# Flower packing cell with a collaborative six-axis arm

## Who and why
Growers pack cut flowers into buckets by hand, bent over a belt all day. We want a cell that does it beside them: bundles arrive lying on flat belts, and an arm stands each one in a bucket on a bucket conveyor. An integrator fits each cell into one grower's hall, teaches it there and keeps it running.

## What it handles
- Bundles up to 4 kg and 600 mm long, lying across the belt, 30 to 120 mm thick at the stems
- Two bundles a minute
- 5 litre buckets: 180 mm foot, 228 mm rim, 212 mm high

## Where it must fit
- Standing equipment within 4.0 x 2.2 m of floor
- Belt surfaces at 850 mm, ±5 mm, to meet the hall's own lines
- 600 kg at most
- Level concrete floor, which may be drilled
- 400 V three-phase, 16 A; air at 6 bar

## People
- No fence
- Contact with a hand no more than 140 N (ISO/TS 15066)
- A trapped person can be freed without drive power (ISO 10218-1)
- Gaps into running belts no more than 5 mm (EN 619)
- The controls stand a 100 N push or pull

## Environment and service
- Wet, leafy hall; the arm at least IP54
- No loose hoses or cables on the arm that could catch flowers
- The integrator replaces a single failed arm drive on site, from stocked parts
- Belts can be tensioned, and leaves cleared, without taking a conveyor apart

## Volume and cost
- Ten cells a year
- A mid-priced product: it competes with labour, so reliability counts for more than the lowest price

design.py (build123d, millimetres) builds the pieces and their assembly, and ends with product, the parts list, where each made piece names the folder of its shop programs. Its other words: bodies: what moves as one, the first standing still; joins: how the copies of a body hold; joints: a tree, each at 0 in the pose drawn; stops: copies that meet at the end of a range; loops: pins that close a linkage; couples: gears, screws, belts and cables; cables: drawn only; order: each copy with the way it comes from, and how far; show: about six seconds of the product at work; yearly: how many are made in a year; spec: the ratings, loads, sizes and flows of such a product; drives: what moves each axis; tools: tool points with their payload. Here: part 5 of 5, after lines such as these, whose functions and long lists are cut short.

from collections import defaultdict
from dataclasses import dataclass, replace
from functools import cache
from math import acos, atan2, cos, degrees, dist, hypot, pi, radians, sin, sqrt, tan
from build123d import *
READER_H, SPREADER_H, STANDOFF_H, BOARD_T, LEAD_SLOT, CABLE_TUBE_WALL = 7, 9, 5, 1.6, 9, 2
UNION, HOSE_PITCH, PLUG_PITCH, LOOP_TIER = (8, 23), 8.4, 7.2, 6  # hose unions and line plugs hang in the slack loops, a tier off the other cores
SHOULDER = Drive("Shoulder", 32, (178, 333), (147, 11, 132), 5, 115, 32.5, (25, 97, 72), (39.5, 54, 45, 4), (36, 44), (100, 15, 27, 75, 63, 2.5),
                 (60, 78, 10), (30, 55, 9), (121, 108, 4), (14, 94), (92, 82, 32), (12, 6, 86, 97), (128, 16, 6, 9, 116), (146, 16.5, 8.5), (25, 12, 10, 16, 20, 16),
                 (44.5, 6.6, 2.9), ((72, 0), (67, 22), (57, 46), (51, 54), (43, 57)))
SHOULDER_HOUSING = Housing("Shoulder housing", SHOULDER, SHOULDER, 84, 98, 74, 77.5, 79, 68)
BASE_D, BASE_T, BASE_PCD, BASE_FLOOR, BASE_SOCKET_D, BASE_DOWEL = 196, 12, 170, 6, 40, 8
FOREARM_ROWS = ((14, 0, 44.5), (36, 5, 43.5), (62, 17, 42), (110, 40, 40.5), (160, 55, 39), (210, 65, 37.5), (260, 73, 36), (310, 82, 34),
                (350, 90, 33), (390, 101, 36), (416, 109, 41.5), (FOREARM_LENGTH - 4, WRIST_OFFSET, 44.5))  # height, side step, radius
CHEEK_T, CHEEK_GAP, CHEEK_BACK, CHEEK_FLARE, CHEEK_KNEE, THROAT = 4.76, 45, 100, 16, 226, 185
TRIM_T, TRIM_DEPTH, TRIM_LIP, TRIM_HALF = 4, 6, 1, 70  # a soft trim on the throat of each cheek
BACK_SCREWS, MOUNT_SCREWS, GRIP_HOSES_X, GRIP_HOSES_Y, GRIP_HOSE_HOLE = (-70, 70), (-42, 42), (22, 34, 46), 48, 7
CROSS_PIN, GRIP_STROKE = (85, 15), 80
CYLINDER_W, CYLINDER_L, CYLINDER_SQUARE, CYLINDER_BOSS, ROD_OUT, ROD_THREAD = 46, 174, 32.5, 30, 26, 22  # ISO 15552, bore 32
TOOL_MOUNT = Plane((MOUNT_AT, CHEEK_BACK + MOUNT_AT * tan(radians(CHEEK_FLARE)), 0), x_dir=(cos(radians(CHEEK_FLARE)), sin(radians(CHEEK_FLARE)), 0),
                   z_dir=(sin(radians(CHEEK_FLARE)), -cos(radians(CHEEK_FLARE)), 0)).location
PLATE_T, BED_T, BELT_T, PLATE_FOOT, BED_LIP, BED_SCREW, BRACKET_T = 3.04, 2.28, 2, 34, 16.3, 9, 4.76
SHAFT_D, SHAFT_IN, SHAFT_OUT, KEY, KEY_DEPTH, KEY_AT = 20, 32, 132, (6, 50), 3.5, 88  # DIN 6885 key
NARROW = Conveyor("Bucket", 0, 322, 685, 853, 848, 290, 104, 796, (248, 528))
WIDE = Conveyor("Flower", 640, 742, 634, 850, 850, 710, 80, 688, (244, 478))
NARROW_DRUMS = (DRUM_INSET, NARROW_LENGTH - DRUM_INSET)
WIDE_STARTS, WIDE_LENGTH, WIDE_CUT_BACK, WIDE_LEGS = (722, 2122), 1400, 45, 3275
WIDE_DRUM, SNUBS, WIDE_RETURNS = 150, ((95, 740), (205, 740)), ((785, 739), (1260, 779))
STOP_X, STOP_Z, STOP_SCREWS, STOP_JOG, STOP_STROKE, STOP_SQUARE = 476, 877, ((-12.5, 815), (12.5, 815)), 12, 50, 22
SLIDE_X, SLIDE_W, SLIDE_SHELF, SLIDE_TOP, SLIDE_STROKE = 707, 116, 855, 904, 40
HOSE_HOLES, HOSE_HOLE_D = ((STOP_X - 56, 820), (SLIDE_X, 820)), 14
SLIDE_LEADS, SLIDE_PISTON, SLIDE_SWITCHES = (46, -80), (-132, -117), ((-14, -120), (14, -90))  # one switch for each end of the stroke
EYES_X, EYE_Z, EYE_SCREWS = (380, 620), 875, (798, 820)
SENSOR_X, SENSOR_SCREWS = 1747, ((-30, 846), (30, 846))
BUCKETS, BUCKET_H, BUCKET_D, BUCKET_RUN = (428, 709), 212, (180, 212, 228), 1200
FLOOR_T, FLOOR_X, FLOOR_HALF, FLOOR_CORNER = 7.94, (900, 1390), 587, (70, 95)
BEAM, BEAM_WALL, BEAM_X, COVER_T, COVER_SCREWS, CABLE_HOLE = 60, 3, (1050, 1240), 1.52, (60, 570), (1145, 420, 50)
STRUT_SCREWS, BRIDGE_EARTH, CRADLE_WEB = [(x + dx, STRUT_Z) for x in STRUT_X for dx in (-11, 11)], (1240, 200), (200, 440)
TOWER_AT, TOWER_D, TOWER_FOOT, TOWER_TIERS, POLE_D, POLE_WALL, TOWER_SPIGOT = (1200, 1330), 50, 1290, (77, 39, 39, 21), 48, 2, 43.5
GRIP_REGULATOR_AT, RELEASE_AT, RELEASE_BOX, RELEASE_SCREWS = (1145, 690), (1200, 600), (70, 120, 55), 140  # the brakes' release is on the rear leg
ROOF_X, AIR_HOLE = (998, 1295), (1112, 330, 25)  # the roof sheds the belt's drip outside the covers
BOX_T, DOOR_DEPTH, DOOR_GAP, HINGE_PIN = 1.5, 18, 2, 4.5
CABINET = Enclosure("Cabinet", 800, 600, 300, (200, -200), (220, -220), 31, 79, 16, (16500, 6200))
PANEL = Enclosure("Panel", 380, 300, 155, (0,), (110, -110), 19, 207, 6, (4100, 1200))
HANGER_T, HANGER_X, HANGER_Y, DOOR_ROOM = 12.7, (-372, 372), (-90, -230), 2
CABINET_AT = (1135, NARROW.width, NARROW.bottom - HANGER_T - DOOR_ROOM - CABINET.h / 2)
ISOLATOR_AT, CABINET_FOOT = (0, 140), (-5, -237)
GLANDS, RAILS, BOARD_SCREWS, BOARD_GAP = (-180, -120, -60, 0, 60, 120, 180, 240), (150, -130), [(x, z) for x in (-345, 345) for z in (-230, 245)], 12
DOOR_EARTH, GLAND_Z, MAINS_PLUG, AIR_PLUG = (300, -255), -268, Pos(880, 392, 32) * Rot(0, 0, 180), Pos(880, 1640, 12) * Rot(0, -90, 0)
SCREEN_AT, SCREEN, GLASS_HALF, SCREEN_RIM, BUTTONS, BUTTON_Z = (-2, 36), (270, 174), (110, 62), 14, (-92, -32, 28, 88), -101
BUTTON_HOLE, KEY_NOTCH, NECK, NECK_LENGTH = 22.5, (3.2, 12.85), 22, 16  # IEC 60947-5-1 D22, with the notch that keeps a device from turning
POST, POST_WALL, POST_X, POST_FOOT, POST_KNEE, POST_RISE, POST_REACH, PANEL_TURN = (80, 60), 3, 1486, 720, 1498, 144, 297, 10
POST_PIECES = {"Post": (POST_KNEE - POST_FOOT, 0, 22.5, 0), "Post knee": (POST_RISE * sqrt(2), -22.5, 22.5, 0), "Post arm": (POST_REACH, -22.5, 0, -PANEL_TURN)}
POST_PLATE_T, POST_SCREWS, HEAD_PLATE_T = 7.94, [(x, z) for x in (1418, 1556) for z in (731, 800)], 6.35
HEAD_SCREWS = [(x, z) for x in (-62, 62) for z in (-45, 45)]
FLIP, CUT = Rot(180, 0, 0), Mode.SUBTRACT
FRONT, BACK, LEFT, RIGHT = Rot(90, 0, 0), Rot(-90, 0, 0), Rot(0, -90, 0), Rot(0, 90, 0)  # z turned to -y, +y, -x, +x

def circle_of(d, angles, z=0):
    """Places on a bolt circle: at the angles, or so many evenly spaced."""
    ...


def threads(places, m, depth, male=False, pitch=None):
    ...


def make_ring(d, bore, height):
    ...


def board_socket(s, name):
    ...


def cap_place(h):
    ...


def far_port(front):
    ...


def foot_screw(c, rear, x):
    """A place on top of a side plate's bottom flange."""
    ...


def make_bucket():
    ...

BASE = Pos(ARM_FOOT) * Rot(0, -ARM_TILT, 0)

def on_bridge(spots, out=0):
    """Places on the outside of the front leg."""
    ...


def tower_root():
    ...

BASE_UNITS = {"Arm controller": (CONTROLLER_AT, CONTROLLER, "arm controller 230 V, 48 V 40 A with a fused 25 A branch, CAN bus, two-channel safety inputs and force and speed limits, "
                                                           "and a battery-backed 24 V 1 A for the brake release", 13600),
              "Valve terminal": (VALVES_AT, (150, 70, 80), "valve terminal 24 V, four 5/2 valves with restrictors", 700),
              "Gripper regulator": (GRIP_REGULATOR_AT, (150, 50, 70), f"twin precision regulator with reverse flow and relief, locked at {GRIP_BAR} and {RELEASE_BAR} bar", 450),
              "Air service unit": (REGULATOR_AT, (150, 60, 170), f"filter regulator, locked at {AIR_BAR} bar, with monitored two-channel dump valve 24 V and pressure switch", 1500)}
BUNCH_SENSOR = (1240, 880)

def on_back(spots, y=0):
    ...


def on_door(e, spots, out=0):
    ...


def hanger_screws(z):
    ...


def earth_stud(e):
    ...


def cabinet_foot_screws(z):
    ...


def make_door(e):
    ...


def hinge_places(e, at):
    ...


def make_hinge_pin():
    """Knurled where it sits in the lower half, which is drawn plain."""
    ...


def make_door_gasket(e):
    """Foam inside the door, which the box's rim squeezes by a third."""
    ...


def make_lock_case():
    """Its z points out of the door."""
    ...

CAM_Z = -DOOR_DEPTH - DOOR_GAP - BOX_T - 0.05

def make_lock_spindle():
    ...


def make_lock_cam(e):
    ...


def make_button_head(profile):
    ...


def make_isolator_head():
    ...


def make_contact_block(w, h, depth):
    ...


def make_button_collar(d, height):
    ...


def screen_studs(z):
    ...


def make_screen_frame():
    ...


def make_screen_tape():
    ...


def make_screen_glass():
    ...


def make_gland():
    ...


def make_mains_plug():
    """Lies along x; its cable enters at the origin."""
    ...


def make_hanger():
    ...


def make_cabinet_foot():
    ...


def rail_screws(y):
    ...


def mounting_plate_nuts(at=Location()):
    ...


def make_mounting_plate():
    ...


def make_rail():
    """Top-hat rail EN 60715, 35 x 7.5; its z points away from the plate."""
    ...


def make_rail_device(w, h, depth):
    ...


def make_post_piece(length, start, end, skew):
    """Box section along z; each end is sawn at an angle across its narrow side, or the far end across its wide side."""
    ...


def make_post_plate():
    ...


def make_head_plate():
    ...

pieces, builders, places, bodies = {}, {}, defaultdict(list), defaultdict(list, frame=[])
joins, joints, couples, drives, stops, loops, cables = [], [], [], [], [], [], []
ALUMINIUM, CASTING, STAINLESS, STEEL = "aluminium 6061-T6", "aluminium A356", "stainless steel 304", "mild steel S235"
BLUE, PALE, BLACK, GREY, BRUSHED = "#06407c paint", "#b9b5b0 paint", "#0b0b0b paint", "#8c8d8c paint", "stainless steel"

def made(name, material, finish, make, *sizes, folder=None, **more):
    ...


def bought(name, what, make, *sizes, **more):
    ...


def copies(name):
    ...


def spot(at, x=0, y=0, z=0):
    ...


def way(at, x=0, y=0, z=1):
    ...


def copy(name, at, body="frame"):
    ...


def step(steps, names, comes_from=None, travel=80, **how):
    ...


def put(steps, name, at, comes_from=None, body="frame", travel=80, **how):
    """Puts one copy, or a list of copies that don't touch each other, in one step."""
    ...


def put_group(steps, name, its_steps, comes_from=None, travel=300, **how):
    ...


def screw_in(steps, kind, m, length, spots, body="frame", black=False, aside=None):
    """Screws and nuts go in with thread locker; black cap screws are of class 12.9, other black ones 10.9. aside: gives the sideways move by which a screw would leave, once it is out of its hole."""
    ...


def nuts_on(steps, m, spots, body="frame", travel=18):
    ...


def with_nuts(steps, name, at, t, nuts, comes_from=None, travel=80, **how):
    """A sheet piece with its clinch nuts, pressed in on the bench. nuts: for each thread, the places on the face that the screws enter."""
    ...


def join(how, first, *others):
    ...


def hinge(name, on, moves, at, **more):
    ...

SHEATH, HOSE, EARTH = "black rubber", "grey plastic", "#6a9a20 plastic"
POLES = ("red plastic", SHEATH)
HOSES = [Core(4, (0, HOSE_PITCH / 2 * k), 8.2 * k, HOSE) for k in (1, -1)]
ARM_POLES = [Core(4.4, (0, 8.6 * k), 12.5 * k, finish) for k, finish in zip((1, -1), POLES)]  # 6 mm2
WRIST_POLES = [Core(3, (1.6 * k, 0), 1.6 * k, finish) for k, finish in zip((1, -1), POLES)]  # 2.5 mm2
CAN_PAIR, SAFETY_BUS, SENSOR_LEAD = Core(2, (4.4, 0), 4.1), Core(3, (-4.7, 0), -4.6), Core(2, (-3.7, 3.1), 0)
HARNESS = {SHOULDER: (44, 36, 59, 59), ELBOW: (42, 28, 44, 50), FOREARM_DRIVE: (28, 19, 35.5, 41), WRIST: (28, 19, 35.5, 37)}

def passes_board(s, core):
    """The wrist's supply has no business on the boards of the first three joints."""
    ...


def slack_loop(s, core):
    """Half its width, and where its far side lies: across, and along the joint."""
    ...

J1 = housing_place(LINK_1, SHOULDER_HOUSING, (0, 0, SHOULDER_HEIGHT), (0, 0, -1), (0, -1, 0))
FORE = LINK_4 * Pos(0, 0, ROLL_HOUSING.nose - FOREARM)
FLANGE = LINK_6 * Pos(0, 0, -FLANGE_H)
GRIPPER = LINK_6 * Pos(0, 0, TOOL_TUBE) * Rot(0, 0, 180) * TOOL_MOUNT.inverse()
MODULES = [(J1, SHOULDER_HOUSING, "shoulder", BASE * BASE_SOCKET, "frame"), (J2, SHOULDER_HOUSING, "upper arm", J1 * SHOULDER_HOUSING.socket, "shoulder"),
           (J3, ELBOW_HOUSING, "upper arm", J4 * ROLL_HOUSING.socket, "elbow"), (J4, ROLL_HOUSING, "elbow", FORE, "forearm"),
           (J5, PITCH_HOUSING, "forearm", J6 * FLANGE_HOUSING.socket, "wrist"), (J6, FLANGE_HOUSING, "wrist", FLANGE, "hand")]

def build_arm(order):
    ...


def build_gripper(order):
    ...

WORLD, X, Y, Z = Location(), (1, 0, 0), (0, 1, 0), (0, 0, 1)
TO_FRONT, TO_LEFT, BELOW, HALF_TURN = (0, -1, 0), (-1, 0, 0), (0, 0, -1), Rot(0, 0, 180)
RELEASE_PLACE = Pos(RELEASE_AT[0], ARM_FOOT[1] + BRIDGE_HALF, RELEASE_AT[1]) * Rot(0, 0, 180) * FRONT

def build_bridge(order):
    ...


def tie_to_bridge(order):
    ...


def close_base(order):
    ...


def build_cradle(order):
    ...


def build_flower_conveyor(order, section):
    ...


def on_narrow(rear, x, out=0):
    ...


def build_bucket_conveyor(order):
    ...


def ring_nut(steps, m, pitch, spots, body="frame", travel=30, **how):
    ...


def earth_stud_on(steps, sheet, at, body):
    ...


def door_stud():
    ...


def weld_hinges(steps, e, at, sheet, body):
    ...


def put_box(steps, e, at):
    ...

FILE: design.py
def hang_door(steps, e, at, fit_out):
    """The door is fitted out on the bench, and hung by the pins of its two hinges."""
    parts, body, locks = [], f"{e.name.lower()} door", {}
    door = put(parts, bought(f"{e.name} door", "door of a " + e.what, make_door, e, material="steel DC01", finish=GREY, grams=e.grams[1]), at, body=body)
    weld_hinges(parts, e, at, door, body)
    if e is CABINET:
        earth_stud_on(parts, door, door_stud(), body)
    for k, seat in enumerate(at * p for p in on_door(e, [(e.lock_x, z) for z in e.locks])):
        name, what = f"{body} lock {k + 1}", "quarter-turn cabinet lock, double bit, with friction ring"
        case, spindle = step(parts, [
            copy(bought("Lock case", what, make_lock_case, material="PA6-GF30", finish="black plastic", grams=18, threads=threads([Location()], NECK, 18, True, 1.5)), seat, body),
            copy(bought("Lock spindle", what, make_lock_spindle, material="zinc", finish="dark grey steel", grams=28, threads=threads([Pos(0, 0, CAM_Z - 3) * FLIP], 5, 10)), seat, name)], way(seat), 40)
        ring_nut(parts, NECK, 1.5, [seat * Rot(0, 0, 30)], body)
        put(parts, bought(f"{e.name} lock cam", f"lock cam {e.cam}", make_lock_cam, e, material="steel", finish="zinc steel", grams=9), seat, way(seat, z=-1), name, 20)
        screw_in(parts, "Button", 5, 8, [seat * Pos(0, 0, CAM_Z - 3) * FLIP], name)
        hinge(name, body, name, seat, range=[0, 90], holds_by=[case, spindle])
        locks[name] = 90
    bought(f"{e.name} gasket", "foamed gasket in the door of a " + e.what, make_door_gasket, e, material="foam", finish="black foam", grams=20)
    join("glue", put(parts, f"{e.name} gasket", at, way(at, 0, 1, 0), body, 40), door)
    fit_out(parts, body)
    put_group(steps, body, parts, turn={"at": spot(at, e.gutter - e.w / 2, e.mouth), "axis": way(at, z=-1), "angle": 1.5},
              path=[[round((e.catch + 0.3) * v, 3) for v in way(at, 1, 0, 0)], [round(120 * v, 3) for v in way(at, 0, -1, 0)]])
    pins = hinge_places(e, at)
    bought("Hinge pin", "knurled hinge pin 5 x 44, with head", make_hinge_pin, material="stainless steel", finish=BRUSHED, grams=7)
    for pin, half in zip(pins, range(len(places["Hinge box half"]) - 1, len(places["Hinge box half"]) + 1)):
        join("press", put(steps, "Hinge pin", pin, Z, travel=48), f"Hinge box half-{half}")
    hinge(body, "frame", body, pins[0], range=[0, e.swing], after=locks, holds_by="hand")


def door_device(steps, at, body, what, front, behind):
    """A device in a door's hole: its head, the ring nut that holds it, and its contact block."""
    neck = {"threads": threads([Location()], NECK, BOX_T + 6, True, 1)}
    head = step(steps, [copy(bought(name, what, *make, material="plastic", finish=finish, grams=grams, **({} if k else neck)), at, body) for k, (name, finish, grams, *make) in enumerate(front)], way(at), 60)
    ring_nut(steps, NECK, 1, [at], body)
    name, w, h, depth = behind
    join("press", head[0], put(steps, bought(name, what, make_contact_block, w, h, depth, material="plastic", finish="dark grey plastic", grams=round(w * h * depth / 1200)), at, way(at, z=-1), body, 30))


POST_Y = NARROW.width + POST_PLATE_T + POST[1] / 2
POST_HEAD = Pos(POST_X, POST_Y - POST_RISE, POST_KNEE + POST_RISE) * FRONT
PANEL_AT = Pos(POST_X, POST_Y - POST_RISE - POST_REACH, POST_KNEE + POST_RISE) * Rot(0, 0, -PANEL_TURN) * Pos(0, -HEAD_PLATE_T, 0)


def build_post(steps):
    parts, at = [], PANEL_AT
    chain = [put(parts, made("Post plate", STAINLESS, BRUSHED, make_post_plate), Pos(0, NARROW.width, 0)),
             put(parts, made("Post", STAINLESS, BRUSHED, make_post_piece, *POST_PIECES["Post"]), Pos(POST_X, POST_Y, POST_FOOT), Y),
             put(parts, made("Post knee", STAINLESS, BRUSHED, make_post_piece, *POST_PIECES["Post knee"]), Pos(POST_X, POST_Y, POST_KNEE) * Rot(45, 0, 0), Z),
             put(parts, made("Post arm", STAINLESS, BRUSHED, make_post_piece, *POST_PIECES["Post arm"]), POST_HEAD, TO_FRONT),
             put(parts, made("Head plate", STAINLESS, BRUSHED, make_head_plate), at, TO_FRONT)]
    for a, b in zip(chain, chain[1:]):
        join("weld", a, b)  # TIG
    put_group(steps, "post", parts, Y, 12, path=[[0, 8, 0], [0, 0, 400]])
    screw_in(steps, "Button", 6, 16, [NARROW.side(1, x, z, POST_PLATE_T) for x, z in POST_SCREWS])
    box = []
    put_box(box, PANEL, at)
    put_group(steps, "panel box", box, way(at, 0, -1, 0), 80)
    screw_in(steps, "Button", 6, 8, [at * p * FLIP for p in on_back(HEAD_SCREWS, -BOX_T)])

    def fit_out(parts, body):
        screen, *seats = [at * p for p in on_door(PANEL, [SCREEN_AT] + [(x, BUTTON_Z) for x in BUTTONS])]
        what = "touch panel 10 inch, 24 V 12 W"
        join("glue", *step(parts, [
            copy(bought("Screen tape", what, make_screen_tape, material="foam", finish="black rubber", grams=2), screen, body),
            copy(bought("Screen frame", what, make_screen_frame, material="plastic and electronics", finish="#151515 plastic", grams=1100, threads=threads(screen_studs(0), 4, 8, male=True)), screen, body),
            copy(bought("Screen glass", what, make_screen_glass, material="glass", finish="#2c2c2c plastic", grams=100), screen, body)], way(screen), 60))
        nuts_on(parts, 4, [screen * p * FLIP for p in screen_studs(-BOX_T)], body, 50)
        for seat, colour, finish in zip(seats, ("Green", "Red", "Blue"), ("#2b6a35 plastic", "#9a1c1c plastic", "#16309a plastic")):
            door_device(parts, seat, body, f"push button 22 mm, {colour.lower()}, 1 {'NC' if colour == 'Red' else 'NO'}, 24 V",
                        [(f"{colour} button collar", "black plastic", 12, make_button_collar, 32, 7), (f"{colour} button", finish, 1, make_button_head, ((0, 7), (11.5, 7), (11.5, 9, 1), (0, 9)))],
                        (f"{colour} contact", 30, 30, 40))
        door_device(parts, seats[3], body, "emergency stop button 22 mm, twist release, 2 NC, 24 V",
                    [("Emergency collar", "#b8ac14 plastic", 15, make_button_collar, 60, 3),
                     ("Emergency stop", "#b81414 plastic", 25, make_button_head, ((0, 3), (14, 3), (14, 22), (19, 24), (19, 33, 2), (15, 35), (15, 46, 3), (8, 47), (7, 46), (0, 46)))], ("Emergency contacts", 30, 40, 44))
    hang_door(steps, PANEL, at, fit_out)


# On the cabinet's rails: rail, x, width, height, depth, grams, what is bought
DEVICES = {"Breaker": (0, [-285], 108, 90, 76, 800, "circuit breaker 400 V 16 A, three poles and neutral, with 30 mA type B residual-current trip"),
           "Inverter breaker": (1, [3], 54, 90, 76, 340, "circuit breaker 400 V 6 A, three poles"),
           "Controller breaker": (1, [285], 36, 90, 76, 220, "circuit breaker 230 V 10 A, one pole and neutral"),
           "Supply breaker": (1, [325], 36, 90, 76, 220, "circuit breaker 230 V 4 A, one pole and neutral"),
           "Fuse module": (0, [-5], 24, 90, 80, 110, "electronic fuse module 24 V, four channels of 2 A"),
           "Contactor": (0, [-195, -140], 45, 78, 92, 330, "contactor 400 V 18 A, coil 24 V, mirror contact"),
           "Power supply": (0, [-60], 60, 125, 120, 650, "power supply 230 V to 24 V 10 A"),
           "Safety relay": (0, [40], 45, 100, 115, 380, "safety relay 24 V, two channels, manual reset, eight safety contacts and a feedback loop"),
           "PLC": (0, [150], 130, 100, 80, 480, "PLC 24 V, 24 inputs, 16 outputs, Ethernet"),
           "Network switch": (0, [270], 32, 100, 80, 190, "Ethernet switch 24 V, five ports"),
           "Inverter": (1, [-260, -165, -70], 72, 150, 140, 900, "inverter 400 V 0.37 kW with safe torque off"),
           "Terminal row": (1, [150], 220, 56, 52, 520, "row of 36 feed-through and earth terminals")}
CABINET_PLACE, THROUGH_MOUTH = Pos(CABINET_AT), (0, -400, 200)


def device_place(name, k=0):
    return CABINET_PLACE * Pos(DEVICES[name][1][k], -BOX_T - BOARD_GAP - PLATE_T, RAILS[DEVICES[name][0]]) * FRONT


def build_cabinet(steps):
    parts, at, face = [], CABINET_PLACE, -BOX_T - BOARD_GAP - PLATE_T
    put(steps, made("Hanger", STAINLESS, BRUSHED, make_hanger), [at * Pos(x, 0, CABINET.h / 2 + DOOR_ROOM) for x in HANGER_X], BELOW)
    screw_in(steps, "Sunk", 6, 20, [foot_screw(NARROW, rear, CABINET_AT[0] + x) * Pos(0, 0, -PLATE_T - HANGER_T) * FLIP for rear in (0, 1) for x in HANGER_X])
    put_box(parts, CABINET, at)
    with_nuts(parts, made("Cabinet foot", STAINLESS, BRUSHED, make_cabinet_foot), Pos(CABINET_AT[0] + CABINET_FOOT[0], CABINET_AT[1] + CABINET_FOOT[1], 0), PLATE_T,
              {6: [at * p for p in cabinet_foot_screws(0)]}, BELOW)
    screw_in(parts, "Button", 6, 8, [at * p for p in cabinet_foot_screws(BOX_T)], aside=lambda p: THROUGH_MOUTH)
    glands = [at * p for p in on_back([(x, GLAND_Z) for x in GLANDS])]
    put(parts, bought("Gland", "cable gland M25 x 1.5", make_gland, material="PA6", finish="grey plastic", grams=16, threads=threads([Location()], 25, 10, True, 1.5)), glands, Y, travel=20)
    ring_nut(parts, 25, 1.5, glands, path=[[0, -20, 0], list(THROUGH_MOUTH)])
    put(parts, bought("Plate spacer", f"spacer sleeve 12 x 6.4 x {BOARD_GAP}", make_ring, 12, 6.4, BOARD_GAP, material="aluminium", finish="aluminium", grams=3),
        [at * p * FLIP for p in on_back(BOARD_SCREWS, -BOX_T)], TO_FRONT, travel=400)
    with_nuts(parts, made("Mounting plate", "galvanised steel DX51D", "zinc steel", make_mounting_plate), at, PLATE_T, mounting_plate_nuts(at), TO_FRONT, 400)
    screw_in(parts, "Button", 6, 20, [at * p for p in on_back(BOARD_SCREWS)])
    rails = put(parts, bought("Rail", "top-hat rail EN 60715, 35 x 7.5 x 700", make_rail, material="steel", finish="zinc steel", grams=230), [at * Pos(0, face, z) * FRONT for z in RAILS], TO_FRONT, travel=400)
    screw_in(parts, "Button", 5, 6, [at * p * FLIP for p in rail_screws(face - 1)])
    for name, (rail, xs, w, h, depth, grams, what) in DEVICES.items():
        bought(name, what + ", with rail clip", make_rail_device, w, h, depth, material="PA6 and brass" if name == "Terminal row" else "plastic and electronics", finish="light grey plastic", grams=grams)
        join("snap", rails[rail], *put(parts, name, [device_place(name, k) for k in range(len(xs))], TO_FRONT, travel=400))
    put(parts, bought("Hanger washer", f"bonded sealing washer 6.4 x 22 x {DOOR_ROOM}, faced with EPDM", make_ring, 22, 6.4, DOOR_ROOM, material="stainless steel", finish=BRUSHED, grams=5), [at * p for p in hanger_screws(0)], Z, travel=10)
    put_group(steps, "cabinet", parts, TO_FRONT, 500)
    screw_in(steps, "Button", 6, 12, [at * p * FLIP for p in hanger_screws(-BOX_T)], aside=lambda p: (CABINET_AT[0] - p.position.X, -400, -200))

    def fit_out(parts, body):
        door_device(parts, at * on_door(CABINET, [ISOLATOR_AT])[0], body, "main isolator switch 400 V 25 A, four poles, lockable",
                    [("Isolator handle", "#161616 plastic", 70, make_isolator_head)], ("Isolator", 60, 70, 62))
    hang_door(steps, CABINET, at, fit_out)


def set_out(order):
    put(order, bought("Mains plug", "CEE plug 400 V 16 A, five poles", make_mains_plug, material="PA6 and brass", finish="red plastic", grams=160), MAINS_PLUG, TO_LEFT, travel=500)
    put(order, bought("Air plug", "quick coupling plug for 8 mm air hose", make_ring, 24, 6, 45, material="brass", finish="nickel", grams=90), AIR_PLUG, TO_LEFT, travel=500)
    bought("Bucket", "flower bucket 5 litres, 228 x 212", make_bucket, material="PP", finish="#161616 plastic", grams=190, prop=True)
    for name, x, first in zip(("waiting bucket", "bucket"), BUCKETS, ({"after": {"bucket": BUCKET_RUN}}, {})):
        put(order, "Bucket", Pos(x, NARROW.middle, NARROW.bed + BELT_T), Z, name, 250)
        joints.append({"name": name, "type": "slide", "on": "frame", "moves": name, "at": [x, NARROW.middle, NARROW.bed + BELT_T], "axis": X, "range": [0, BUCKET_RUN],
                       "lifts_off": True, "comes_out": True, "holds_by": "load", **first})  # it only stands on the belt, which carries it by friction


order = []
build_bridge(order)
build_flower_conveyor(order, 0)
build_flower_conveyor(order, 1)
close_base(order)
build_cradle(order)
build_bucket_conveyor(order)
tie_to_bridge(order)
build_arm(order)
build_gripper(order)
set_out(order)


# ---------------------------------------------------------------- cables and hoses
def via(body, at, *points):
    return [(body, (at * Pos(p)).position) for p in points]


def lay(d, corners, finish=SHEATH):
    """A cable along straight runs from corner to corner, bent to a little over three diameters."""
    runs = [b - a for (_, a), (_, b) in zip(corners, corners[1:])]
    through = [(*corners[0], runs[0])]
    for k, ((body, at), into, out) in enumerate(zip(corners[1:], runs, runs[1:])):
        back = min(3.1 * d * tan(radians(into.get_angle(out) / 2)), into.length * (0.5 if k else 1), out.length * (0.5 if k < len(runs) - 2 else 1))
        through += [(body, at - into.normalized() * back, into), (body, at + out.normalized() * back, out)]
    through.append((*corners[-1], runs[-1]))
    through = [p for p, before in zip(through, [None] + through) if not before or (p[1] - before[1]).length > 0.5]
    cables.append({"d": d, "finish": finish, "through": [[body, [round(v, 2) for v in at], [round(v, 4) for v in heading.normalized()]] for body, at, heading in through]})


def from_tube(k, core, end=None):
    """Through a joint's cable tube from its output, and round a slack loop under the cap."""
    at, h, body, socket, output = MODULES[k]
    s, (u, v), (half, y, z) = h.drive, core.lane, slack_loop(h.drive, core)
    return (via(output, socket, (u, v, s.sensor[1] - 4))
            + via(body, at, (u, v, s.board_z + 1), (u, v, z), (u - half, v, z), (u - half, y, z), (u + 0.4 * half if end is None else end, y, z)))


def to_neck(k, core):
    """From the cap down beside the can, and into the neck."""
    at, h, body, _, _ = MODULES[k]
    s, y = h.drive, core.side
    _, _, high, low = HARNESS[s]
    jog = [(high, y, h.rim_z + 6), (low, y, h.rim_z + 21)] * (low > high + 2)
    return via(body, at, (high, y, slack_loop(s, core)[2]), *jog, (low, y, h.neck_z), *[(h.neck, y, h.neck_z)] * (k in (1, 2, 4)))


def to_board(k, socket, dx=0, rise=None):
    at, h, body, _, _ = MODULES[k]
    x, y, _ = board_socket(h.drive, socket).position
    return via(body, at, (x + dx, y, h.drive.board_z - (rise or HARNESS[h.drive][0])), (x + dx, y, h.drive.board_z - BOARD_T))

def lay_arm():
    start = lambda core: via("frame", BASE * Rot(180, 0, 0), (*core.lane, -BASE_FLOOR - 4))
    forearm = lambda core: via("forearm", FORE, *[(core.side, -step, z) for z, step, _ in FOREARM_ROWS[2:-1:2]])

    def cap_end(k, core, side):
        """From the joint's tube or neck to the core's union, line plug or socket."""
        at, h, body, _, _ = MODULES[k]
        if core in HOSES or passes_board(h.drive, core):
            _, y, z = slack_loop(h.drive, core)
            return from_tube(k, core, 0) if side == "tube" else to_neck(k, core)[::-1] + via(body, at, (UNION[1] / 2 + 8.5, y, z), (0, y, z))
        return (from_tube(k, core) if side == "tube" else to_neck(k, core)[::-1]) + to_board(k, side + " bus" * (core is SAFETY_BUS), core.side / 4)

    def outward(k, core):
        """J1 and J2 face the base, the others the tool."""
        return cap_end(k, core, "neck" if k < 2 else "tube")[::-1] + forearm(core) * (k == 3)

    def to_cylinder(core, x, y, *end):
        """Down the tool tube, out through the far cheek, and along the far side of the cylinder."""
        z = -CYLINDER_W / 2 - 18
        return (via("hand", FLANGE, (*core.lane, 24)) + via("hand", GRIPPER * TOOL_MOUNT, (0, core.lane[1], -20), (0, core.lane[1], 45))
                + via("hand", GRIPPER, (x, GRIP_HOSES_Y, 0), (x, GRIP_HOSES_Y, z), (x, y, z), (end[0], y, z), end))

    for core in (*HOSES, *ARM_POLES, *WRIST_POLES, CAN_PAIR, SAFETY_BUS):
        for k in range(3 if core in ARM_POLES else 6):
            lay(core.d, (outward(k - 1, core) if k else start(core)) + cap_end(k, core, "tube" if k < 2 else "neck"), core.finish)
    for core, x, y, front in zip(HOSES, GRIP_HOSES_X, (0, -6), (True, False)):
        lay(core.d, outward(5, core) + to_cylinder(core, x, y, *far_port(front).position), HOSE)
    lay(3, outward(5, WRIST_POLES[0]) + to_cylinder(WRIST_POLES[0], GRIP_HOSES_X[2], -6, -70, -6, 4 - CYLINDER_W / 2))  # the cylinder's switches
    for k, (at, h, body, face, output) in enumerate(MODULES):
        s = h.drive
        (r, _, d), outlet, floor = s.lead, -s.shaft[1] / 2 - 4, s.sensor[1]
        over = via(output, face, (outlet, 0, floor), (outlet, 0, floor + 8), (*SENSOR_LEAD.lane, floor + 8))
        lay(SENSOR_LEAD.d, over + from_tube(k, SENSOR_LEAD) + to_board(k, "torque"))
        for phase, lane in enumerate(circle_of(1.16 * d, 3)):
            x, y, _ = lane.position
            lay(d, via(body, at, (x - r, y, s.wall_z + 1.5), (x - r, y, s.board_z - HARNESS[s][0] + 2)) + to_board(k, "motor", 3 * (phase - 1), HARNESS[s][0] - 2))
        for socket, x, y, z in (("brake", -r, 3.7, s.reader_z + 3), ("encoder", -r, -3.7, s.reader_z - 4), ("safe angle", -r - 2, -3.7, s.reader_z - 4)):
            past_motor_plug = to_board(k, "bridge", rise=12)[:1] * (socket == "safe angle")
            lay(1.5, via(body, at, (x, y, z), (x, y, s.board_z - 12)) + past_motor_plug + to_board(k, socket, rise=12))
    for dx, finish in zip((-0.8, 0.8), POLES):
        lay(1.5, to_board(0, "lamp", dx, 52)[::-1] + via("shoulder", J1 * cap_place(SHOULDER_HOUSING), (dx, 0, 34), (dx, 0, SHOULDER.cap[-1][1] - 9)), finish)


def terminal(name, side, dx=0, k=0, out=30):
    """From a device's upper or lower terminals to the wire way beside its rail."""
    rail, _, _, h = DEVICES[name][:4]
    reach = {(0, 1): 105, (0, -1): 120, (1, 1): 160, (1, -1): 138}[rail, side]
    return via("frame", device_place(name, k), (dx, side * h / 2, out), (dx, side * reach, out))


def gland(k, dx=0):
    return via("frame", CABINET_PLACE, (GLANDS[k] + dx, -20, GLAND_Z), (GLANDS[k] + dx, 70, GLAND_Z))


def over_hinge(e, at, z0, z1, dx=0):
    """Upright beside the hinge, where opening the door only twists it."""
    x, y = e.w / 2 - e.gutter - 14 - dx, e.mouth + 12
    return via("frame", at, (x, y + 60, z0), (x, y, z0)) + via(f"{e.name.lower()} door", at, (x, y, z1))


def lay_cabinet():
    links = [(6, ("Breaker", -1, -20), ("Contactor", -1)), (6, ("Contactor", 1), ("Contactor", 1, 0, 1)), (6, ("Contactor", -1, 0, 1), ("Inverter breaker", 1))]
    links += [(6, ("Inverter breaker", -1, 16 * k - 16, 0, 24 + 8 * k), ("Inverter", -1, -22, k, 24 + 8 * k)) for k in range(3)]
    for k, name in enumerate(("Controller breaker", "Supply breaker")):
        links += [(6, ("Breaker", -1, 20 * k, 0, 42 + 8 * k), (name, 1, 0, 0, 42 + 8 * k)), (6, (name, -1, 0, 0, 28), ("Terminal row", -1, 30 + 20 * k, 0, 28))]
    links += [(5, ("Terminal row", 1, 50, 0, 28), ("Power supply", -1, -15, 0, 42)), (4, ("Power supply", 1), ("Fuse module", 1))]
    links += [(3, ("Fuse module", -1, 5 * k - 8, 0, 30 + 5 * k), (name, -1, -8, 0, 30 + 5 * k)) for k, name in enumerate(("Safety relay", "PLC", "Network switch"))]
    links += [(3, ("Safety relay", -1, 6 * k - 6, 0, 60), ("Contactor", -1, 14, k, 60)) for k in range(2)]
    links += [(4, ("Safety relay", -1, 6 * k - 18, 0, 80), ("Inverter", 1, 20, k, 90)) for k in range(3)]  # safe torque off
    links += [(4, (name, -1, 8, 0, 20), ("Terminal row", 1, dx, 0, 20)) for name, dx in (("Fuse module", -80), ("Safety relay", -60), ("PLC", -30), ("Network switch", 40))]
    links += [(4, ("PLC", -1, 45, 0, 45), ("Network switch", -1, -8, 0, 45))] + [(4, ("PLC", -1, 10 * k - 50, 0, 52), ("Inverter", 1, 0, k, 70)) for k in range(3)]
    for d, a, b in links:
        lay(d, terminal(*a) + terminal(*b)[::-1], "dark blue plastic" if d < 5 else SHEATH)
    (x, z), y = ISOLATOR_AT, 36 - CABINET.depth
    for side, dx, start, z0 in ((-1, 0, terminal("Terminal row", 1, 100, 0, 28), -130), (1, 12, terminal("Breaker", 1, 0, 0, 50), 280)):
        lay(8, start + over_hinge(CABINET, CABINET_PLACE, z0, z + side * 70, dx) + via("cabinet door", CABINET_PLACE, (x, y, z + side * 70), (x, y, z + side * 35)))
    lay(4, terminal("Terminal row", -1, 92, 0, 14) + over_hinge(CABINET, CABINET_PLACE, -170, DOOR_EARTH[1]) + via("cabinet door", door_stud(), (0, 0, 34), (0, 0, 12)), EARTH)
    lay(4, terminal("Terminal row", -1, 104) + via("frame", CABINET_PLACE * earth_stud(CABINET), (0, 0, -32), (0, 0, -10)), EARTH)


def through_leg(slot):
    """One of the places side by side in the hole of the bridge's front leg."""
    x, z = CABLE_HOLE[0] + 10 * (slot % 4 - 1.5), CABLE_HOLE[1] + 10 * (slot // 4 - 1)
    return via("frame", WORLD, (x, 470 + 12 * (slot // 4), z), (x, 620, z))


def down_to(unit, dx, dy=0, z=CABLE_HOLE[1]):
    (x, y), (_, _, h) = BASE_UNITS[unit][:2]
    return via("frame", WORLD, (x + dx, y + dy, z), (x + dx, y + dy, FLOOR_T + h + (0 if dy else 12)))


def lay_field():
    at = lambda *points: via("frame", WORLD, *points)
    out_of = lambda k, dx, *its: terminal(*its) + via("frame", CABINET_PLACE, (GLANDS[k] + dx, -75, GLAND_Z)) + gland(k, dx)
    below = lambda slot, z: at((*tuple(through_leg(slot)[0][1])[:2], z)) + through_leg(slot)
    gland_z, valves = CABINET_AT[2] + GLAND_Z, "Valve terminal"
    lay(12, out_of(6, 0, "Terminal row", -1, 70, 0, 22) + via("frame", MAINS_PLUG, (-360, 0, 0), (0, 0, 0)))
    motors = [(NARROW_DRUMS[1], NARROW, [(1660, 500, 690), (1300, 500, 720), (1300, 420, gland_z)]), (WIDE_STARTS[0] + WIDE_DRUM, WIDE, [(996, 1560, 600), (996, 440, 600), (996, 440, gland_z)]),
              (WIDE_STARTS[1] + WIDE_DRUM, WIDE, [(2160, 1560, 590), (2160, 1340, 620), (1300, 1340, 600), (1300, 520, 600), (1280, 450, gland_z)])]
    for k, (x, c, run) in enumerate(motors):
        box = Pos(x + 92, c.front + c.width + KEY_AT, c.drum_z - 115)
        lay(9, out_of(k, 0, "Inverter", -1, 0, k, 90) + at(*run[::-1]) + via("frame", box, (-16, 90, 0), (-16, 42, 0)))
    lay(4, out_of(4, 5, "Terminal row", -1, -40, 0, 22) + via("frame", *on_bridge([BRIDGE_EARTH]), (0, 0, 50), (0, 0, 12)), EARTH)
    for slot, (d, k, dx, row, unit, socket) in enumerate(((7, 3, -4, -100, "Arm controller", -48), (7, 3, 4, -85, "Arm controller", -16), (9, 4, -2.5, -60, valves, -48))):
        lay(d, out_of(k, dx, "Terminal row", -1, row, 0, 22) + below(slot, gland_z) + down_to(unit, socket))
    x, z, _ = AIR_HOLE
    lay(8, via("frame", AIR_PLUG, (0, 0, 0), (0, 0, -70)) + down_to("Air service unit", 48, z=z), HOSE)
    lay(8, down_to("Air service unit", 16, z=z)[::-1] + at((x + 4, 1400, z)) + down_to(valves, -16, z=z), HOSE)
    lay(4, down_to("Air service unit", -16, z=z)[::-1] + at((x - 6, 1495, z), (x - 6, 1400, z)) + down_to(valves, -64, -22, z))  # the pressure switch
    to_dump_valve = at((x - 2, 1340, z - 7.5), (x - 2, 1495, z - 7.5)) + down_to("Air service unit", -48, z=z - 7.5)
    for slot, dx, end in ((13, -4, to_dump_valve), (14, 4, down_to("Arm controller", 48))):  # the safety relay's own cables
        lay(5, out_of(7, dx, "Safety relay", -1, 14 + dx, 0, 70) + below(slot, gland_z) + end)
    lay(5, via("frame", RELEASE_PLACE, (0, -RELEASE_BOX[1] / 2, 30)) + at((RELEASE_AT[0], RELEASE_PLACE.position.Y + 30, z + 7.5), (x - 1, RELEASE_PLACE.position.Y + 30, z + 7.5), (x - 1, 1400, z + 7.5))
        + down_to("Arm controller", -34, 180, z + 7.5))
    for valve, inlet in ((16, -48), (48, -16)):
        lay(6, down_to(valves, valve, z=200)[::-1] + down_to("Gripper regulator", inlet, z=200), HOSE)
    for dx, d, unit, socket, finish in ((0, 14, "Arm controller", 16, SHEATH), (-11, 6, "Gripper regulator", 16, HOSE), (11, 6, "Gripper regulator", 48, HOSE)):
        up_the_leg = at((1160 + dx, 600, 500), (1160 + dx, 600, 690), (1218 + dx, 600, 770), (1218 + dx, 600, 950), (1190 + dx, 900, 1085))
        lay(d, down_to(unit, socket, z=500)[::-1] + up_the_leg + via("frame", BASE, (dx, 0, -100), (dx, 0, -26)), finish)
    lay(5, at((*TOWER_AT, TOWER_FOOT - 25), (*TOWER_AT, tower_root() - 40), (1215, 1435, 950), (1215, 1435, 720), (1180, 1435, 670), (1180, 1435, 520)) + down_to(valves, -48, -22, 520))
    lay(3, at((BUNCH_SENSOR[0], 546, BUNCH_SENSOR[1] - 14), (BUNCH_SENSOR[0], 546, 650)) + below(4, 600) + down_to(valves, -32, -22))
    lay(3, at((SENSOR_X, 375, 892), (SENSOR_X, 375, 882), (1682, 380, 882), (1682, 400, 745), (1560, 420, 745)) + below(5, 745) + down_to(valves, -16, -22))
    for k, x in enumerate(EYES_X):
        lay(3, at((x, 338, EYE_Z - 14), (x, 338, 760), (x + 40, 440 + 6 * k, 735)) + below(3, 735) + down_to(valves, -48 + 16 * k, 22))
    (x, z), mouth = HOSE_HOLES[0], STOP_Z - 18
    lay(4, at((STOP_X, -60, mouth), (STOP_X, -60, z), (x, -25, z), (x, 350, z), (x, 350, 745)) + below(6, 745) + down_to(valves, 0, 22), HOSE)
    for rear in (0, 1):
        slide, z = on_narrow(rear, SLIDE_X), HOSE_HOLES[1][1]
        for k, (side, d, finish) in enumerate(((0, 4, HOSE), (-1, 2.5, SHEATH), (1, 2.5, SHEATH))):
            x, top = side * SLIDE_LEADS[0], SLIDE_SHELF + 41.5
            switch = (side * 22, SLIDE_SWITCHES[side > 0][1] + 10, top)
            start = via("frame", slide, *([switch, (x, SLIDE_LEADS[1], top)] if side else [(0, SLIDE_LEADS[1], SLIDE_SHELF)]))
            run = via("frame", slide, (x, SLIDE_LEADS[1], 745)) if rear else via("frame", slide, (x, SLIDE_LEADS[1], z), (4 * side, -25, z), (4 * side, 350, z), (4 * side, 350, 745))
            lay(d, start + run + below(7 + min(3 * rear + k, 4), 745) + down_to(valves, 16 * (k + 1), 44 * rear - 22), finish)
    seats = [PANEL_AT * p for p in on_door(PANEL, [SCREEN_AT] + [(x, BUTTON_Z) for x in BUTTONS])]
    for dx, row, z, end in ((-4, 0, 100, via("panel door", seats[0], (60, 0, -70), (60, 0, -40))), (4, 20, -110, via("panel door", seats[4], (0, 0, -75), (0, 0, -44 - BOX_T)))):
        post = at((POST_X + dx, POST_Y + 30, gland_z), (POST_X + dx, POST_Y, 640), (POST_X + dx, POST_Y, POST_KNEE)) + via("frame", POST_HEAD, (dx, 0, 0), (dx, 0, POST_REACH - 20))
        lay(7, out_of(5, dx, "Terminal row", -1, row, 0, 22) + post + via("frame", PANEL_AT, (dx, -36, 0)) + over_hinge(PANEL, PANEL_AT, -z / 2, z) + end)
    for k, seat in enumerate(seats[1:4]):
        lay(3, via("panel door", seat, (0, 0, -40 - BOX_T), (0, 0, -56 - 4 * k)) + via("panel door", seats[4], (-9, 10 * k - 10, -56 - 4 * k), (-9, 10 * k - 10, -44 - BOX_T)))
    lay(2.5, via("panel door", seats[0], (100, -50, -40), (100, -50, -60)) + via("frame", PANEL_AT * earth_stud(PANEL), (0, 0, -40), (0, 0, -10)), EARTH)


# Mains, 400 V 16 A: plug, gland, terminal row, isolator, breaker with residual-current trip; from the breaker
#   - two contactors in series, a 6 A breaker, three inverters of 0.37 kW, each with a screened cable to its geared motor (0.6 A);
#   - a 4 A breaker, the power supply, 24 V 10 A, and four fuses of 2 A: PLC; network switch; safety relay; touch panel, buttons and the
#     valve terminal, whose inputs and outputs serve the signal tower, the cylinder switches and the pressure switch;
#   - a 10 A breaker and the arm controller (230 V), which gives 48 V, the CAN bus, the safety bus and the brake release's 24 V to the socket in the arm's base.
# The 48 V runs in two circuits: 40 A on 6 mm2 from board to board of J1 to J3 (30 A at rated torque and full speed), and a branch fused at
# 25 A on 2.5 mm2 past them to J4 to J6 (16 A). Each board has a three-phase bridge for its motor (19, 11 or 8 A rated; 34, 16 or 12 A at
# the peak; leads of 2.5, 1.5 and 1 mm2), a chopper for its brake (24 V 8 W, held at half its voltage), 3.3 V for its encoders and a 12 V
# outlet: the first feeds the status lamp from it, the last the gripper's cylinder switches.
# The cell has no fence. Each joint's torque sensor and its encoder's safety head report in two channels, on the safety bus that also feeds
# them, straight to the arm controller: the bus passes over each board, and touches none of its circuits. The controller checks those angles
# against the drives' own, limits the tool's speed, and stops the arm before a contact reaches 140 N (ISO/TS 15066).
# The emergency stop opens both channels of the safety relay. Its own contacts and cables, two channels each, drop the contactors, the
# inverters' safe torque off, the dump valve, and the arm controller's 48 V, so that the brakes close; contactors and valve report back to it.
# With the air dumped, fingers, stop and pushers are limp. The red button breaks its circuit to stop.
# To free someone without drive power (ISO 10218-1), the brake release switches the controller's battery, 24 V 1 A, onto a pair in the safety
# bus's cable. That feeds each board's controller and brake but not its bridge, and the chosen joint's brake opens while the button is held.
# Air, 6 bar at the plug, 4 behind the service unit: valve terminal; twin hoses to the stop and the pushers (126 N); two hoses through the
# gripper's regulator and the arm to its cylinder, which shuts with 121 N and opens with 69 N (125 N at most at a finger's tail).
# A twin hose or a cable of several cores is drawn as one, and push-in fittings, lugs, plugs and the glands' two-hole inserts are left off
lay_arm()
lay_cabinet()
lay_field()


def arm_at(*angles, **more):
    return {**{f"J{k + 1}": angle for k, angle in enumerate(angles)}, **more}


OVER_CRADLE, IN_CRADLE, OUT_OF_CRADLE, LIFTED = (0, -33, -48, 61, 48, -55), (2, 20, -56, 52, 111, -37), (6, -12, -67, 57, 87, -42), (8, -55, -42, 55, 32, -50)
OVER_BUCKET, AT_BUCKET, DRAWN_BACK = (47, -17, -38, 13, 73, 44), (34, 13, -36, 6, 101, 35), (10, 2, -23, -21, 96, 62)
BUCKET_STEP, DISCHARGE = BUCKETS[1] - BUCKETS[0], SENSOR_X - BUCKET_D[0] / 2 - BUCKETS[1]
PUSHERS, PUSHED = ("front pusher", "rear pusher"), 34.8  # they meet the bucket 5 before the end of their stroke


def carried(travel):
    return {"bucket belt": round(degrees(travel / (NARROW.drum_d / 2 + BELT_T))), "bucket": travel}


show = [
    {"move": arm_at(*OVER_CRADLE, **{"gathering belt": -270, "feed belt": -270}), "seconds": 0.8},
    {"move": arm_at(*IN_CRADLE), "seconds": 0.5},
    {"move": arm_at(*IN_CRADLE, grip=GRIP_STROKE), "seconds": 0.5},
    {"move": arm_at(*OUT_OF_CRADLE), "seconds": 0.3},
    {"move": arm_at(*LIFTED, **dict.fromkeys(PUSHERS, PUSHED)), "seconds": 0.6},
    {"move": arm_at(*OVER_BUCKET, **{"gathering belt": -540, "feed belt": -540}), "seconds": 0.9},
    {"move": arm_at(*AT_BUCKET), "seconds": 0.5},
    {"move": arm_at(*AT_BUCKET, grip=0, **dict.fromkeys(PUSHERS, 0)), "seconds": 0.5},
    {"move": arm_at(*DRAWN_BACK), "seconds": 0.4},
    {"move": {**carried(BUCKET_STEP), "waiting bucket": BUCKET_STEP}, "seconds": 0.7},
    {"move": {"bucket stop": STOP_STROKE, **dict.fromkeys(PUSHERS, PUSHED)}, "seconds": 0.4},
    {"move": carried(DISCHARGE), "seconds": 1.5},
]

if __name__ == "__main__":
    assembly = Compound(children=[
        *copies("Floor plate"),  # Floor plate
        *copies("Bridge front leg"),  # Bridge front leg
        *copies("Knee gusset"),  # Knee gusset
        *copies("Crest gusset"),  # Crest gusset
        *copies("Beam"),  # Beam
        *copies("Bridge rear leg"),  # Bridge rear leg
        *copies("Top plate"),  # Top plate
        *copies("Tower pole"),  # Tower pole
        *copies("Earth stud"),  # Earth stud
        *copies("Earth nut"),  # Earth nut
        *copies("Rivet nut M6"),  # Rivet nut M6
        *copies("Grommet 50 x 5"),  # Grommet 50 x 5
        *copies("Grommet 25 x 5"),  # Grommet 25 x 5
        *copies("Tower base"),  # Tower base
        *copies("Tower green lamp"),  # Tower green lamp
        *copies("Tower red lamp"),  # Tower red lamp
        *copies("Tower cap"),  # Tower cap
        *copies("Button screw M5x12 black"),  # Button screw M5x12 black
        *copies("Arm controller"),  # Arm controller
        *copies("Cap screw M6x10"),  # Cap screw M6x10
        *copies("Valve terminal"),  # Valve terminal
        *copies("Gripper regulator"),  # Gripper regulator
        *copies("Air service unit"),  # Air service unit
        *copies("Brake release"),  # Brake release
        *copies("Photocell"),  # Photocell
        *copies("Nut M8"),  # Nut M8
        *copies("Gathering front plate"),  # Gathering front plate
        *copies("Clinch nut M10"),  # Clinch nut M10
        *copies("Jack lug"),  # Jack lug
        *copies("Flower bed"),  # Flower bed
        *copies("Clinch nut M5"),  # Clinch nut M5
        *copies("Cross bar"),  # Cross bar
        *copies("Bed rib"),  # Bed rib
        *copies("Nose holder"),  # Nose holder
        *copies("Clinch nut M6"),  # Clinch nut M6
        *copies("Gathering drive guard"),  # Gathering drive guard
        *copies("Feed drive guard"),  # Feed drive guard
        *copies("Guard lip"),  # Guard lip
        *copies("Guard lid"),  # Guard lid
        *copies("Flower drive shaft"),  # Flower drive shaft
        *copies("Flower drum disc"),  # Flower drum disc
        *copies("Flower drum tube"),  # Flower drum tube
        *copies("Flower drum lagging"),  # Flower drum lagging
        *copies("Flower nose roller axle"),  # Flower nose roller axle
        *copies("Flower nose roller"),  # Flower nose roller
        *copies("Flower roller axle"),  # Flower roller axle
        *copies("Flower roller"),  # Flower roller
        *copies("Flower belt"),  # Flower belt
        *copies("Gathering rear plate"),  # Gathering rear plate
        *copies("Jack screw 60"),  # Jack screw 60
        *copies("Button screw M6x10"),  # Button screw M6x10
        *copies("Button screw M5x8"),  # Button screw M5x8
        *copies("Button screw M6x12"),  # Button screw M6x12
        *copies("Bearing housing"),  # Bearing housing
        *copies("Bearing insert"),  # Bearing insert
        *copies("Set screw M5x5"),  # Set screw M5x5
        *copies("Washer M10"),  # Washer M10
        *copies("Hexagon screw M10x25"),  # Hexagon screw M10x25
        *copies("Bearing cap"),  # Bearing cap
        *copies("Shaft sleeve"),  # Shaft sleeve
        *copies("Key"),  # Key
        *copies("Torque spacer"),  # Torque spacer
        *copies("Gearmotor"),  # Gearmotor
        *copies("Gearmotor hollow shaft"),  # Gearmotor hollow shaft
        *copies("Cap screw M6x50"),  # Cap screw M6x50
        *copies("End washer"),  # End washer
        *copies("Cap screw M8x20"),  # Cap screw M8x20
        *copies("Base roof"),  # Base roof
        *copies("Cap screw M6x16"),  # Cap screw M6x16
        *copies("Feed front plate"),  # Feed front plate
        *copies("Feed rear plate"),  # Feed rear plate
        *copies("Flower leg"),  # Flower leg
        *copies("Flower rung"),  # Flower rung
        *copies("Tube plug"),  # Tube plug
        *copies("Foot insert"),  # Foot insert
        *copies("Foot"),  # Foot
        *copies("Nut M16"),  # Nut M16
        *copies("Leg plate"),  # Leg plate
        *copies("Feed front rail"),  # Feed front rail
        *copies("Feed rear rail"),  # Feed rear rail
        *copies("Button screw M6x16"),  # Button screw M6x16
        *copies("Splice"),  # Splice
        *copies("Base cover"),  # Base cover
        *copies("Cradle floor plate"),  # Cradle floor plate
        *copies("Plinth"),  # Plinth
        *copies("Cradle front plate"),  # Cradle front plate
        *copies("Cradle rear plate"),  # Cradle rear plate
        *copies("Cradle web"),  # Cradle web
        *copies("Bucket front plate"),  # Bucket front plate
        *copies("Pull lug"),  # Pull lug
        *copies("Take-up plate"),  # Take-up plate
        *copies("Bucket bed"),  # Bucket bed
        *copies("Tie rod"),  # Tie rod
        *copies("Bucket tail shaft"),  # Bucket tail shaft
        *copies("Bucket drum disc"),  # Bucket drum disc
        *copies("Bucket drum tube"),  # Bucket drum tube
        *copies("Bucket drum lagging"),  # Bucket drum lagging
        *copies("Bucket drive shaft"),  # Bucket drive shaft
        *copies("Roller guard"),  # Roller guard
        *copies("Bucket roller axle"),  # Bucket roller axle
        *copies("Bucket roller"),  # Bucket roller
        *copies("Bucket belt"),  # Bucket belt
        *copies("Bucket rear plate"),  # Bucket rear plate
        *copies("Trough cover"),  # Trough cover
        *copies("Jack screw 45"),  # Jack screw 45
        *copies("Grommet 14 x 3"),  # Grommet 14 x 3
        *copies("Sensor bracket"),  # Sensor bracket
        *copies("Button screw M5x10"),  # Button screw M5x10
        *copies("Eye bracket"),  # Eye bracket
        *copies("Bucket leg"),  # Bucket leg
        *copies("Bucket rung"),  # Bucket rung
        *copies("Post plate"),  # Post plate
        *copies("Post"),  # Post
        *copies("Post knee"),  # Post knee
        *copies("Post arm"),  # Post arm
        *copies("Head plate"),  # Head plate
        *copies("Panel box"),  # Panel box
        *copies("Hinge box half"),  # Hinge box half
        *copies("Button screw M6x8"),  # Button screw M6x8
        *copies("Panel door"),  # Panel door
        *copies("Hinge door half"),  # Hinge door half
        *copies("Lock case"),  # Lock case
        *copies("Lock spindle"),  # Lock spindle
        *copies("Ring nut M22x1.5"),  # Ring nut M22x1.5
        *copies("Panel lock cam"),  # Panel lock cam
        *copies("Panel gasket"),  # Panel gasket
        *copies("Screen tape"),  # Screen tape
        *copies("Screen frame"),  # Screen frame
        *copies("Screen glass"),  # Screen glass
        *copies("Nut M4"),  # Nut M4
        *copies("Green button collar"),  # Green button collar
        *copies("Green button"),  # Green button
        *copies("Ring nut M22x1"),  # Ring nut M22x1
        *copies("Green contact"),  # Green contact
        *copies("Red button collar"),  # Red button collar
        *copies("Red button"),  # Red button
        *copies("Red contact"),  # Red contact
        *copies("Blue button collar"),  # Blue button collar
        *copies("Blue button"),  # Blue button
        *copies("Blue contact"),  # Blue contact
        *copies("Emergency collar"),  # Emergency collar
        *copies("Emergency stop"),  # Emergency stop
        *copies("Emergency contacts"),  # Emergency contacts
        *copies("Hinge pin"),  # Hinge pin
        *copies("Front guide rod"),  # Front guide rod
        *copies("Guide bracket"),  # Guide bracket
        *copies("Rail clamp"),  # Rail clamp
        *copies("Cross rod"),  # Cross rod
        *copies("Star knob"),  # Star knob
        *copies("Rear guide rod"),  # Rear guide rod
        *copies("Button screw M6x25"),  # Button screw M6x25
        *copies("Stop bracket"),  # Stop bracket
        *copies("Stop cylinder"),  # Stop cylinder
        *copies("Stop pin"),  # Stop pin
        *copies("Button screw M5x12"),  # Button screw M5x12
        *copies("Slide bracket"),  # Slide bracket
        *copies("Grommet 5.5 x 2"),  # Grommet 5.5 x 2
        *copies("Slide cylinder"),  # Slide cylinder
        *copies("Slide yoke"),  # Slide yoke
        *copies("Cylinder switch"),  # Cylinder switch
        *copies("Pusher"),  # Pusher
        *copies("Hanger"),  # Hanger
        *copies("Sunk screw M6x20"),  # Sunk screw M6x20
        *copies("Cabinet box"),  # Cabinet box
        *copies("Cabinet foot"),  # Cabinet foot
        *copies("Gland"),  # Gland
        *copies("Ring nut M25x1.5"),  # Ring nut M25x1.5
        *copies("Plate spacer"),  # Plate spacer
        *copies("Mounting plate"),  # Mounting plate
        *copies("Button screw M6x20"),  # Button screw M6x20
        *copies("Rail"),  # Rail
        *copies("Button screw M5x6"),  # Button screw M5x6
        *copies("Breaker"),  # Breaker
        *copies("Inverter breaker"),  # Inverter breaker
        *copies("Controller breaker"),  # Controller breaker
        *copies("Supply breaker"),  # Supply breaker
        *copies("Fuse module"),  # Fuse module
        *copies("Contactor"),  # Contactor
        *copies("Power supply"),  # Power supply
        *copies("Safety relay"),  # Safety relay
        *copies("PLC"),  # PLC
        *copies("Network switch"),  # Network switch
        *copies("Inverter"),  # Inverter
        *copies("Terminal row"),  # Terminal row
        *copies("Hanger washer"),  # Hanger washer
        *copies("Cabinet door"),  # Cabinet door
        *copies("Cabinet lock cam"),  # Cabinet lock cam
        *copies("Cabinet gasket"),  # Cabinet gasket
        *copies("Isolator handle"),  # Isolator handle
        *copies("Isolator"),  # Isolator
        *copies("Strut"),  # Strut
        *copies("Arm base"),  # Arm base
        *copies("Base socket"),  # Base socket
        *copies("Ring nut M40x1.5"),  # Ring nut M40x1.5
        *copies("Base dowel"),  # Base dowel
        *copies("Cap screw M8x25"),  # Cap screw M8x25
        *copies("Shoulder housing"),  # Shoulder housing
        *copies("Dowel 5x20"),  # Dowel 5x20
        *copies("Shoulder can"),  # Shoulder can
        *copies("Shoulder wave washer"),  # Shoulder wave washer
        *copies("Shoulder rotor bearing inner ring"),  # Shoulder rotor bearing inner ring
        *copies("Shoulder rotor bearing outer ring"),  # Shoulder rotor bearing outer ring
        *copies("Shoulder rotor shaft"),  # Shoulder rotor shaft
        *copies("Shoulder stator"),  # Shoulder stator
        *copies("Shoulder rotor"),  # Shoulder rotor
        *copies("Shoulder reducer case"),  # Shoulder reducer case
        *copies("Shoulder reducer output"),  # Shoulder reducer output
        *copies("Shoulder wave generator"),  # Shoulder wave generator
        *copies("Cap screw M4x10"),  # Cap screw M4x10
        *copies("Dowel 5x10"),  # Dowel 5x10
        *copies("Shoulder torque sensor"),  # Shoulder torque sensor
        *copies("Shoulder cable tube"),  # Shoulder cable tube
        *copies("Cap screw M5x12 black"),  # Cap screw M5x12 black
        *copies("Shoulder tube bearing inner ring"),  # Shoulder tube bearing inner ring
        *copies("Shoulder tube bearing outer ring"),  # Shoulder tube bearing outer ring
        *copies("Shoulder brake"),  # Shoulder brake
        *copies("Shoulder brake disc"),  # Shoulder brake disc
        *copies("Cap screw M3x20"),  # Cap screw M3x20
        *copies("Shoulder encoder reader"),  # Shoulder encoder reader
        *copies("Shoulder rotor encoder ring"),  # Shoulder rotor encoder ring
        *copies("Shoulder output encoder ring"),  # Shoulder output encoder ring
        *copies("Shoulder heat spreader"),  # Shoulder heat spreader
        *copies("Standoff"),  # Standoff
        *copies("Large gap pad"),  # Large gap pad
        *copies("Large drive board"),  # Large drive board
        *copies("Cap screw M5x25 black"),  # Cap screw M5x25 black
        *copies("Shoulder seal"),  # Shoulder seal
        *copies("Shoulder hub"),  # Shoulder hub
        *copies("Sunk screw M5x16 black"),  # Sunk screw M5x16 black
        *copies("Sunk screw M6x16 black"),  # Sunk screw M6x16 black
        *copies("Shoulder band"),  # Shoulder band
        *copies("Upper arm"),  # Upper arm
        *copies("Shoulder band blue"),  # Shoulder band blue
        *copies("Elbow housing"),  # Elbow housing
        *copies("Dowel 4x16"),  # Dowel 4x16
        *copies("Elbow can"),  # Elbow can
        *copies("Elbow wave washer"),  # Elbow wave washer
        *copies("Elbow rotor bearing inner ring"),  # Elbow rotor bearing inner ring
        *copies("Elbow rotor bearing outer ring"),  # Elbow rotor bearing outer ring
        *copies("Elbow rotor shaft"),  # Elbow rotor shaft
        *copies("Elbow stator"),  # Elbow stator
        *copies("Elbow rotor"),  # Elbow rotor
        *copies("Elbow reducer case"),  # Elbow reducer case
        *copies("Elbow reducer output"),  # Elbow reducer output
        *copies("Elbow wave generator"),  # Elbow wave generator
        *copies("Cap screw M3x8"),  # Cap screw M3x8
        *copies("Dowel 4x8"),  # Dowel 4x8
        *copies("Elbow torque sensor"),  # Elbow torque sensor
        *copies("Elbow cable tube"),  # Elbow cable tube
        *copies("Cap screw M4x10 black"),  # Cap screw M4x10 black
        *copies("Elbow tube bearing inner ring"),  # Elbow tube bearing inner ring
        *copies("Elbow tube bearing outer ring"),  # Elbow tube bearing outer ring
        *copies("Elbow brake"),  # Elbow brake
        *copies("Elbow brake disc"),  # Elbow brake disc
        *copies("Elbow encoder reader"),  # Elbow encoder reader
        *copies("Elbow rotor encoder ring"),  # Elbow rotor encoder ring
        *copies("Elbow output encoder ring"),  # Elbow output encoder ring
        *copies("Elbow heat spreader"),  # Elbow heat spreader
        *copies("Cap screw M4x20 black"),  # Cap screw M4x20 black
        *copies("Elbow seal"),  # Elbow seal
        *copies("Elbow hub"),  # Elbow hub
        *copies("Sunk screw M4x12 black"),  # Sunk screw M4x12 black
        *copies("Sunk screw M5x12 black"),  # Sunk screw M5x12 black
        *copies("Elbow band blue"),  # Elbow band blue
        *copies("Roll housing"),  # Roll housing
        *copies("Dowel 3x12"),  # Dowel 3x12
        *copies("Forearm can"),  # Forearm can
        *copies("Wrist wave washer"),  # Wrist wave washer
        *copies("Wrist rotor bearing inner ring"),  # Wrist rotor bearing inner ring
        *copies("Wrist rotor bearing outer ring"),  # Wrist rotor bearing outer ring
        *copies("Wrist rotor shaft"),  # Wrist rotor shaft
        *copies("Forearm stator"),  # Forearm stator
        *copies("Forearm rotor"),  # Forearm rotor
        *copies("Forearm reducer case"),  # Forearm reducer case
        *copies("Forearm reducer output"),  # Forearm reducer output
        *copies("Forearm wave generator"),  # Forearm wave generator
        *copies("Dowel 3x6"),  # Dowel 3x6
        *copies("Wrist torque sensor"),  # Wrist torque sensor
        *copies("Forearm cable tube"),  # Forearm cable tube
        *copies("Cap screw M3x8 black"),  # Cap screw M3x8 black
        *copies("Wrist tube bearing inner ring"),  # Wrist tube bearing inner ring
        *copies("Wrist tube bearing outer ring"),  # Wrist tube bearing outer ring
        *copies("Wrist brake"),  # Wrist brake
        *copies("Wrist brake disc"),  # Wrist brake disc
        *copies("Cap screw M3x16"),  # Cap screw M3x16
        *copies("Wrist encoder reader"),  # Wrist encoder reader
        *copies("Wrist rotor encoder ring"),  # Wrist rotor encoder ring
        *copies("Wrist output encoder ring"),  # Wrist output encoder ring
        *copies("Wrist heat spreader"),  # Wrist heat spreader
        *copies("Small gap pad"),  # Small gap pad
        *copies("Small drive board"),  # Small drive board
        *copies("Cap screw M3x16 black"),  # Cap screw M3x16 black
        *copies("Forearm seal"),  # Forearm seal
        *copies("Wrist hub"),  # Wrist hub
        *copies("Sunk screw M3x10 black"),  # Sunk screw M3x10 black
        *copies("Elbow band"),  # Elbow band
        *copies("Forearm"),  # Forearm
        *copies("Sunk screw M4x10 black"),  # Sunk screw M4x10 black
        *copies("Wrist band"),  # Wrist band
        *copies("Pitch housing"),  # Pitch housing
        *copies("Flange housing"),  # Flange housing
        *copies("Wrist can"),  # Wrist can
        *copies("Wrist stator"),  # Wrist stator
        *copies("Wrist rotor"),  # Wrist rotor
        *copies("Wrist reducer case"),  # Wrist reducer case
        *copies("Wrist reducer output"),  # Wrist reducer output
        *copies("Wrist wave generator"),  # Wrist wave generator
        *copies("Wrist cable tube"),  # Wrist cable tube
        *copies("Wrist seal"),  # Wrist seal
        *copies("Tool flange"),  # Tool flange
        *copies("Shoulder cap gasket"),  # Shoulder cap gasket
        *copies("Base cap"),  # Base cap
        *copies("Sunk screw M3x8"),  # Sunk screw M3x8
        *copies("Status lamp"),  # Status lamp
        *copies("Hose union"),  # Hose union
        *copies("Line plug"),  # Line plug
        *copies("Shoulder cap"),  # Shoulder cap
        *copies("Elbow cap gasket"),  # Elbow cap gasket
        *copies("Elbow cap"),  # Elbow cap
        *copies("Wrist cap gasket"),  # Wrist cap gasket
        *copies("Wrist cap"),  # Wrist cap
        *copies("Back block"),  # Back block
        *copies("Grip cylinder"),  # Grip cylinder
        *copies("Grip piston rod"),  # Grip piston rod
        *copies("Cap screw M6x25"),  # Cap screw M6x25
        *copies("Rod nut"),  # Rod nut
        *copies("Link spacer"),  # Link spacer
        *copies("Link sleeve"),  # Link sleeve
        *copies("Throat trim"),  # Throat trim
        *copies("Crosshead"),  # Crosshead
        *copies("Far cheek"),  # Far cheek
        *copies("Grommet 7 x 5"),  # Grommet 7 x 5
        *copies("Shoe"),  # Shoe
        *copies("Mount block"),  # Mount block
        *copies("Link"),  # Link
        *copies("Link pin"),  # Link pin
        *copies("Pivot pin"),  # Pivot pin
        *copies("Finger"),  # Finger
        *copies("Finger bush"),  # Finger bush
        *copies("Finger pad"),  # Finger pad
        *copies("Near cheek"),  # Near cheek
        *copies("Tool tube"),  # Tool tube
        *copies("Tube flange"),  # Tube flange
        *copies("Flange dowel"),  # Flange dowel
        *copies("Cap screw M6x20"),  # Cap screw M6x20
        *copies("Mains plug"),  # Mains plug
        *copies("Air plug"),  # Air plug
        *copies("Bucket"),  # Bucket
    ])

product = {
    "name": "Flower handling cell", "yearly": 10,
    "pieces": pieces, "bodies": bodies, "joins": joins, "joints": joints, "couples": couples, "drives": drives, "stops": stops, "loops": loops, "cables": cables, "order": order,
    "tools": [{"on": "Tool flange-1", "at": spot(GRIPPER, THROAT + TRIM_T + 90), "payload_kg": 4}],
    "show": show,
    "spec": {"grams": 515000,  # an estimate: 33 kg of arm, and the conveyors, bridge and cabinets by their sheet
             "volts": 400, "mates": [["Tool flange-1", "PCD 50"]]},
}
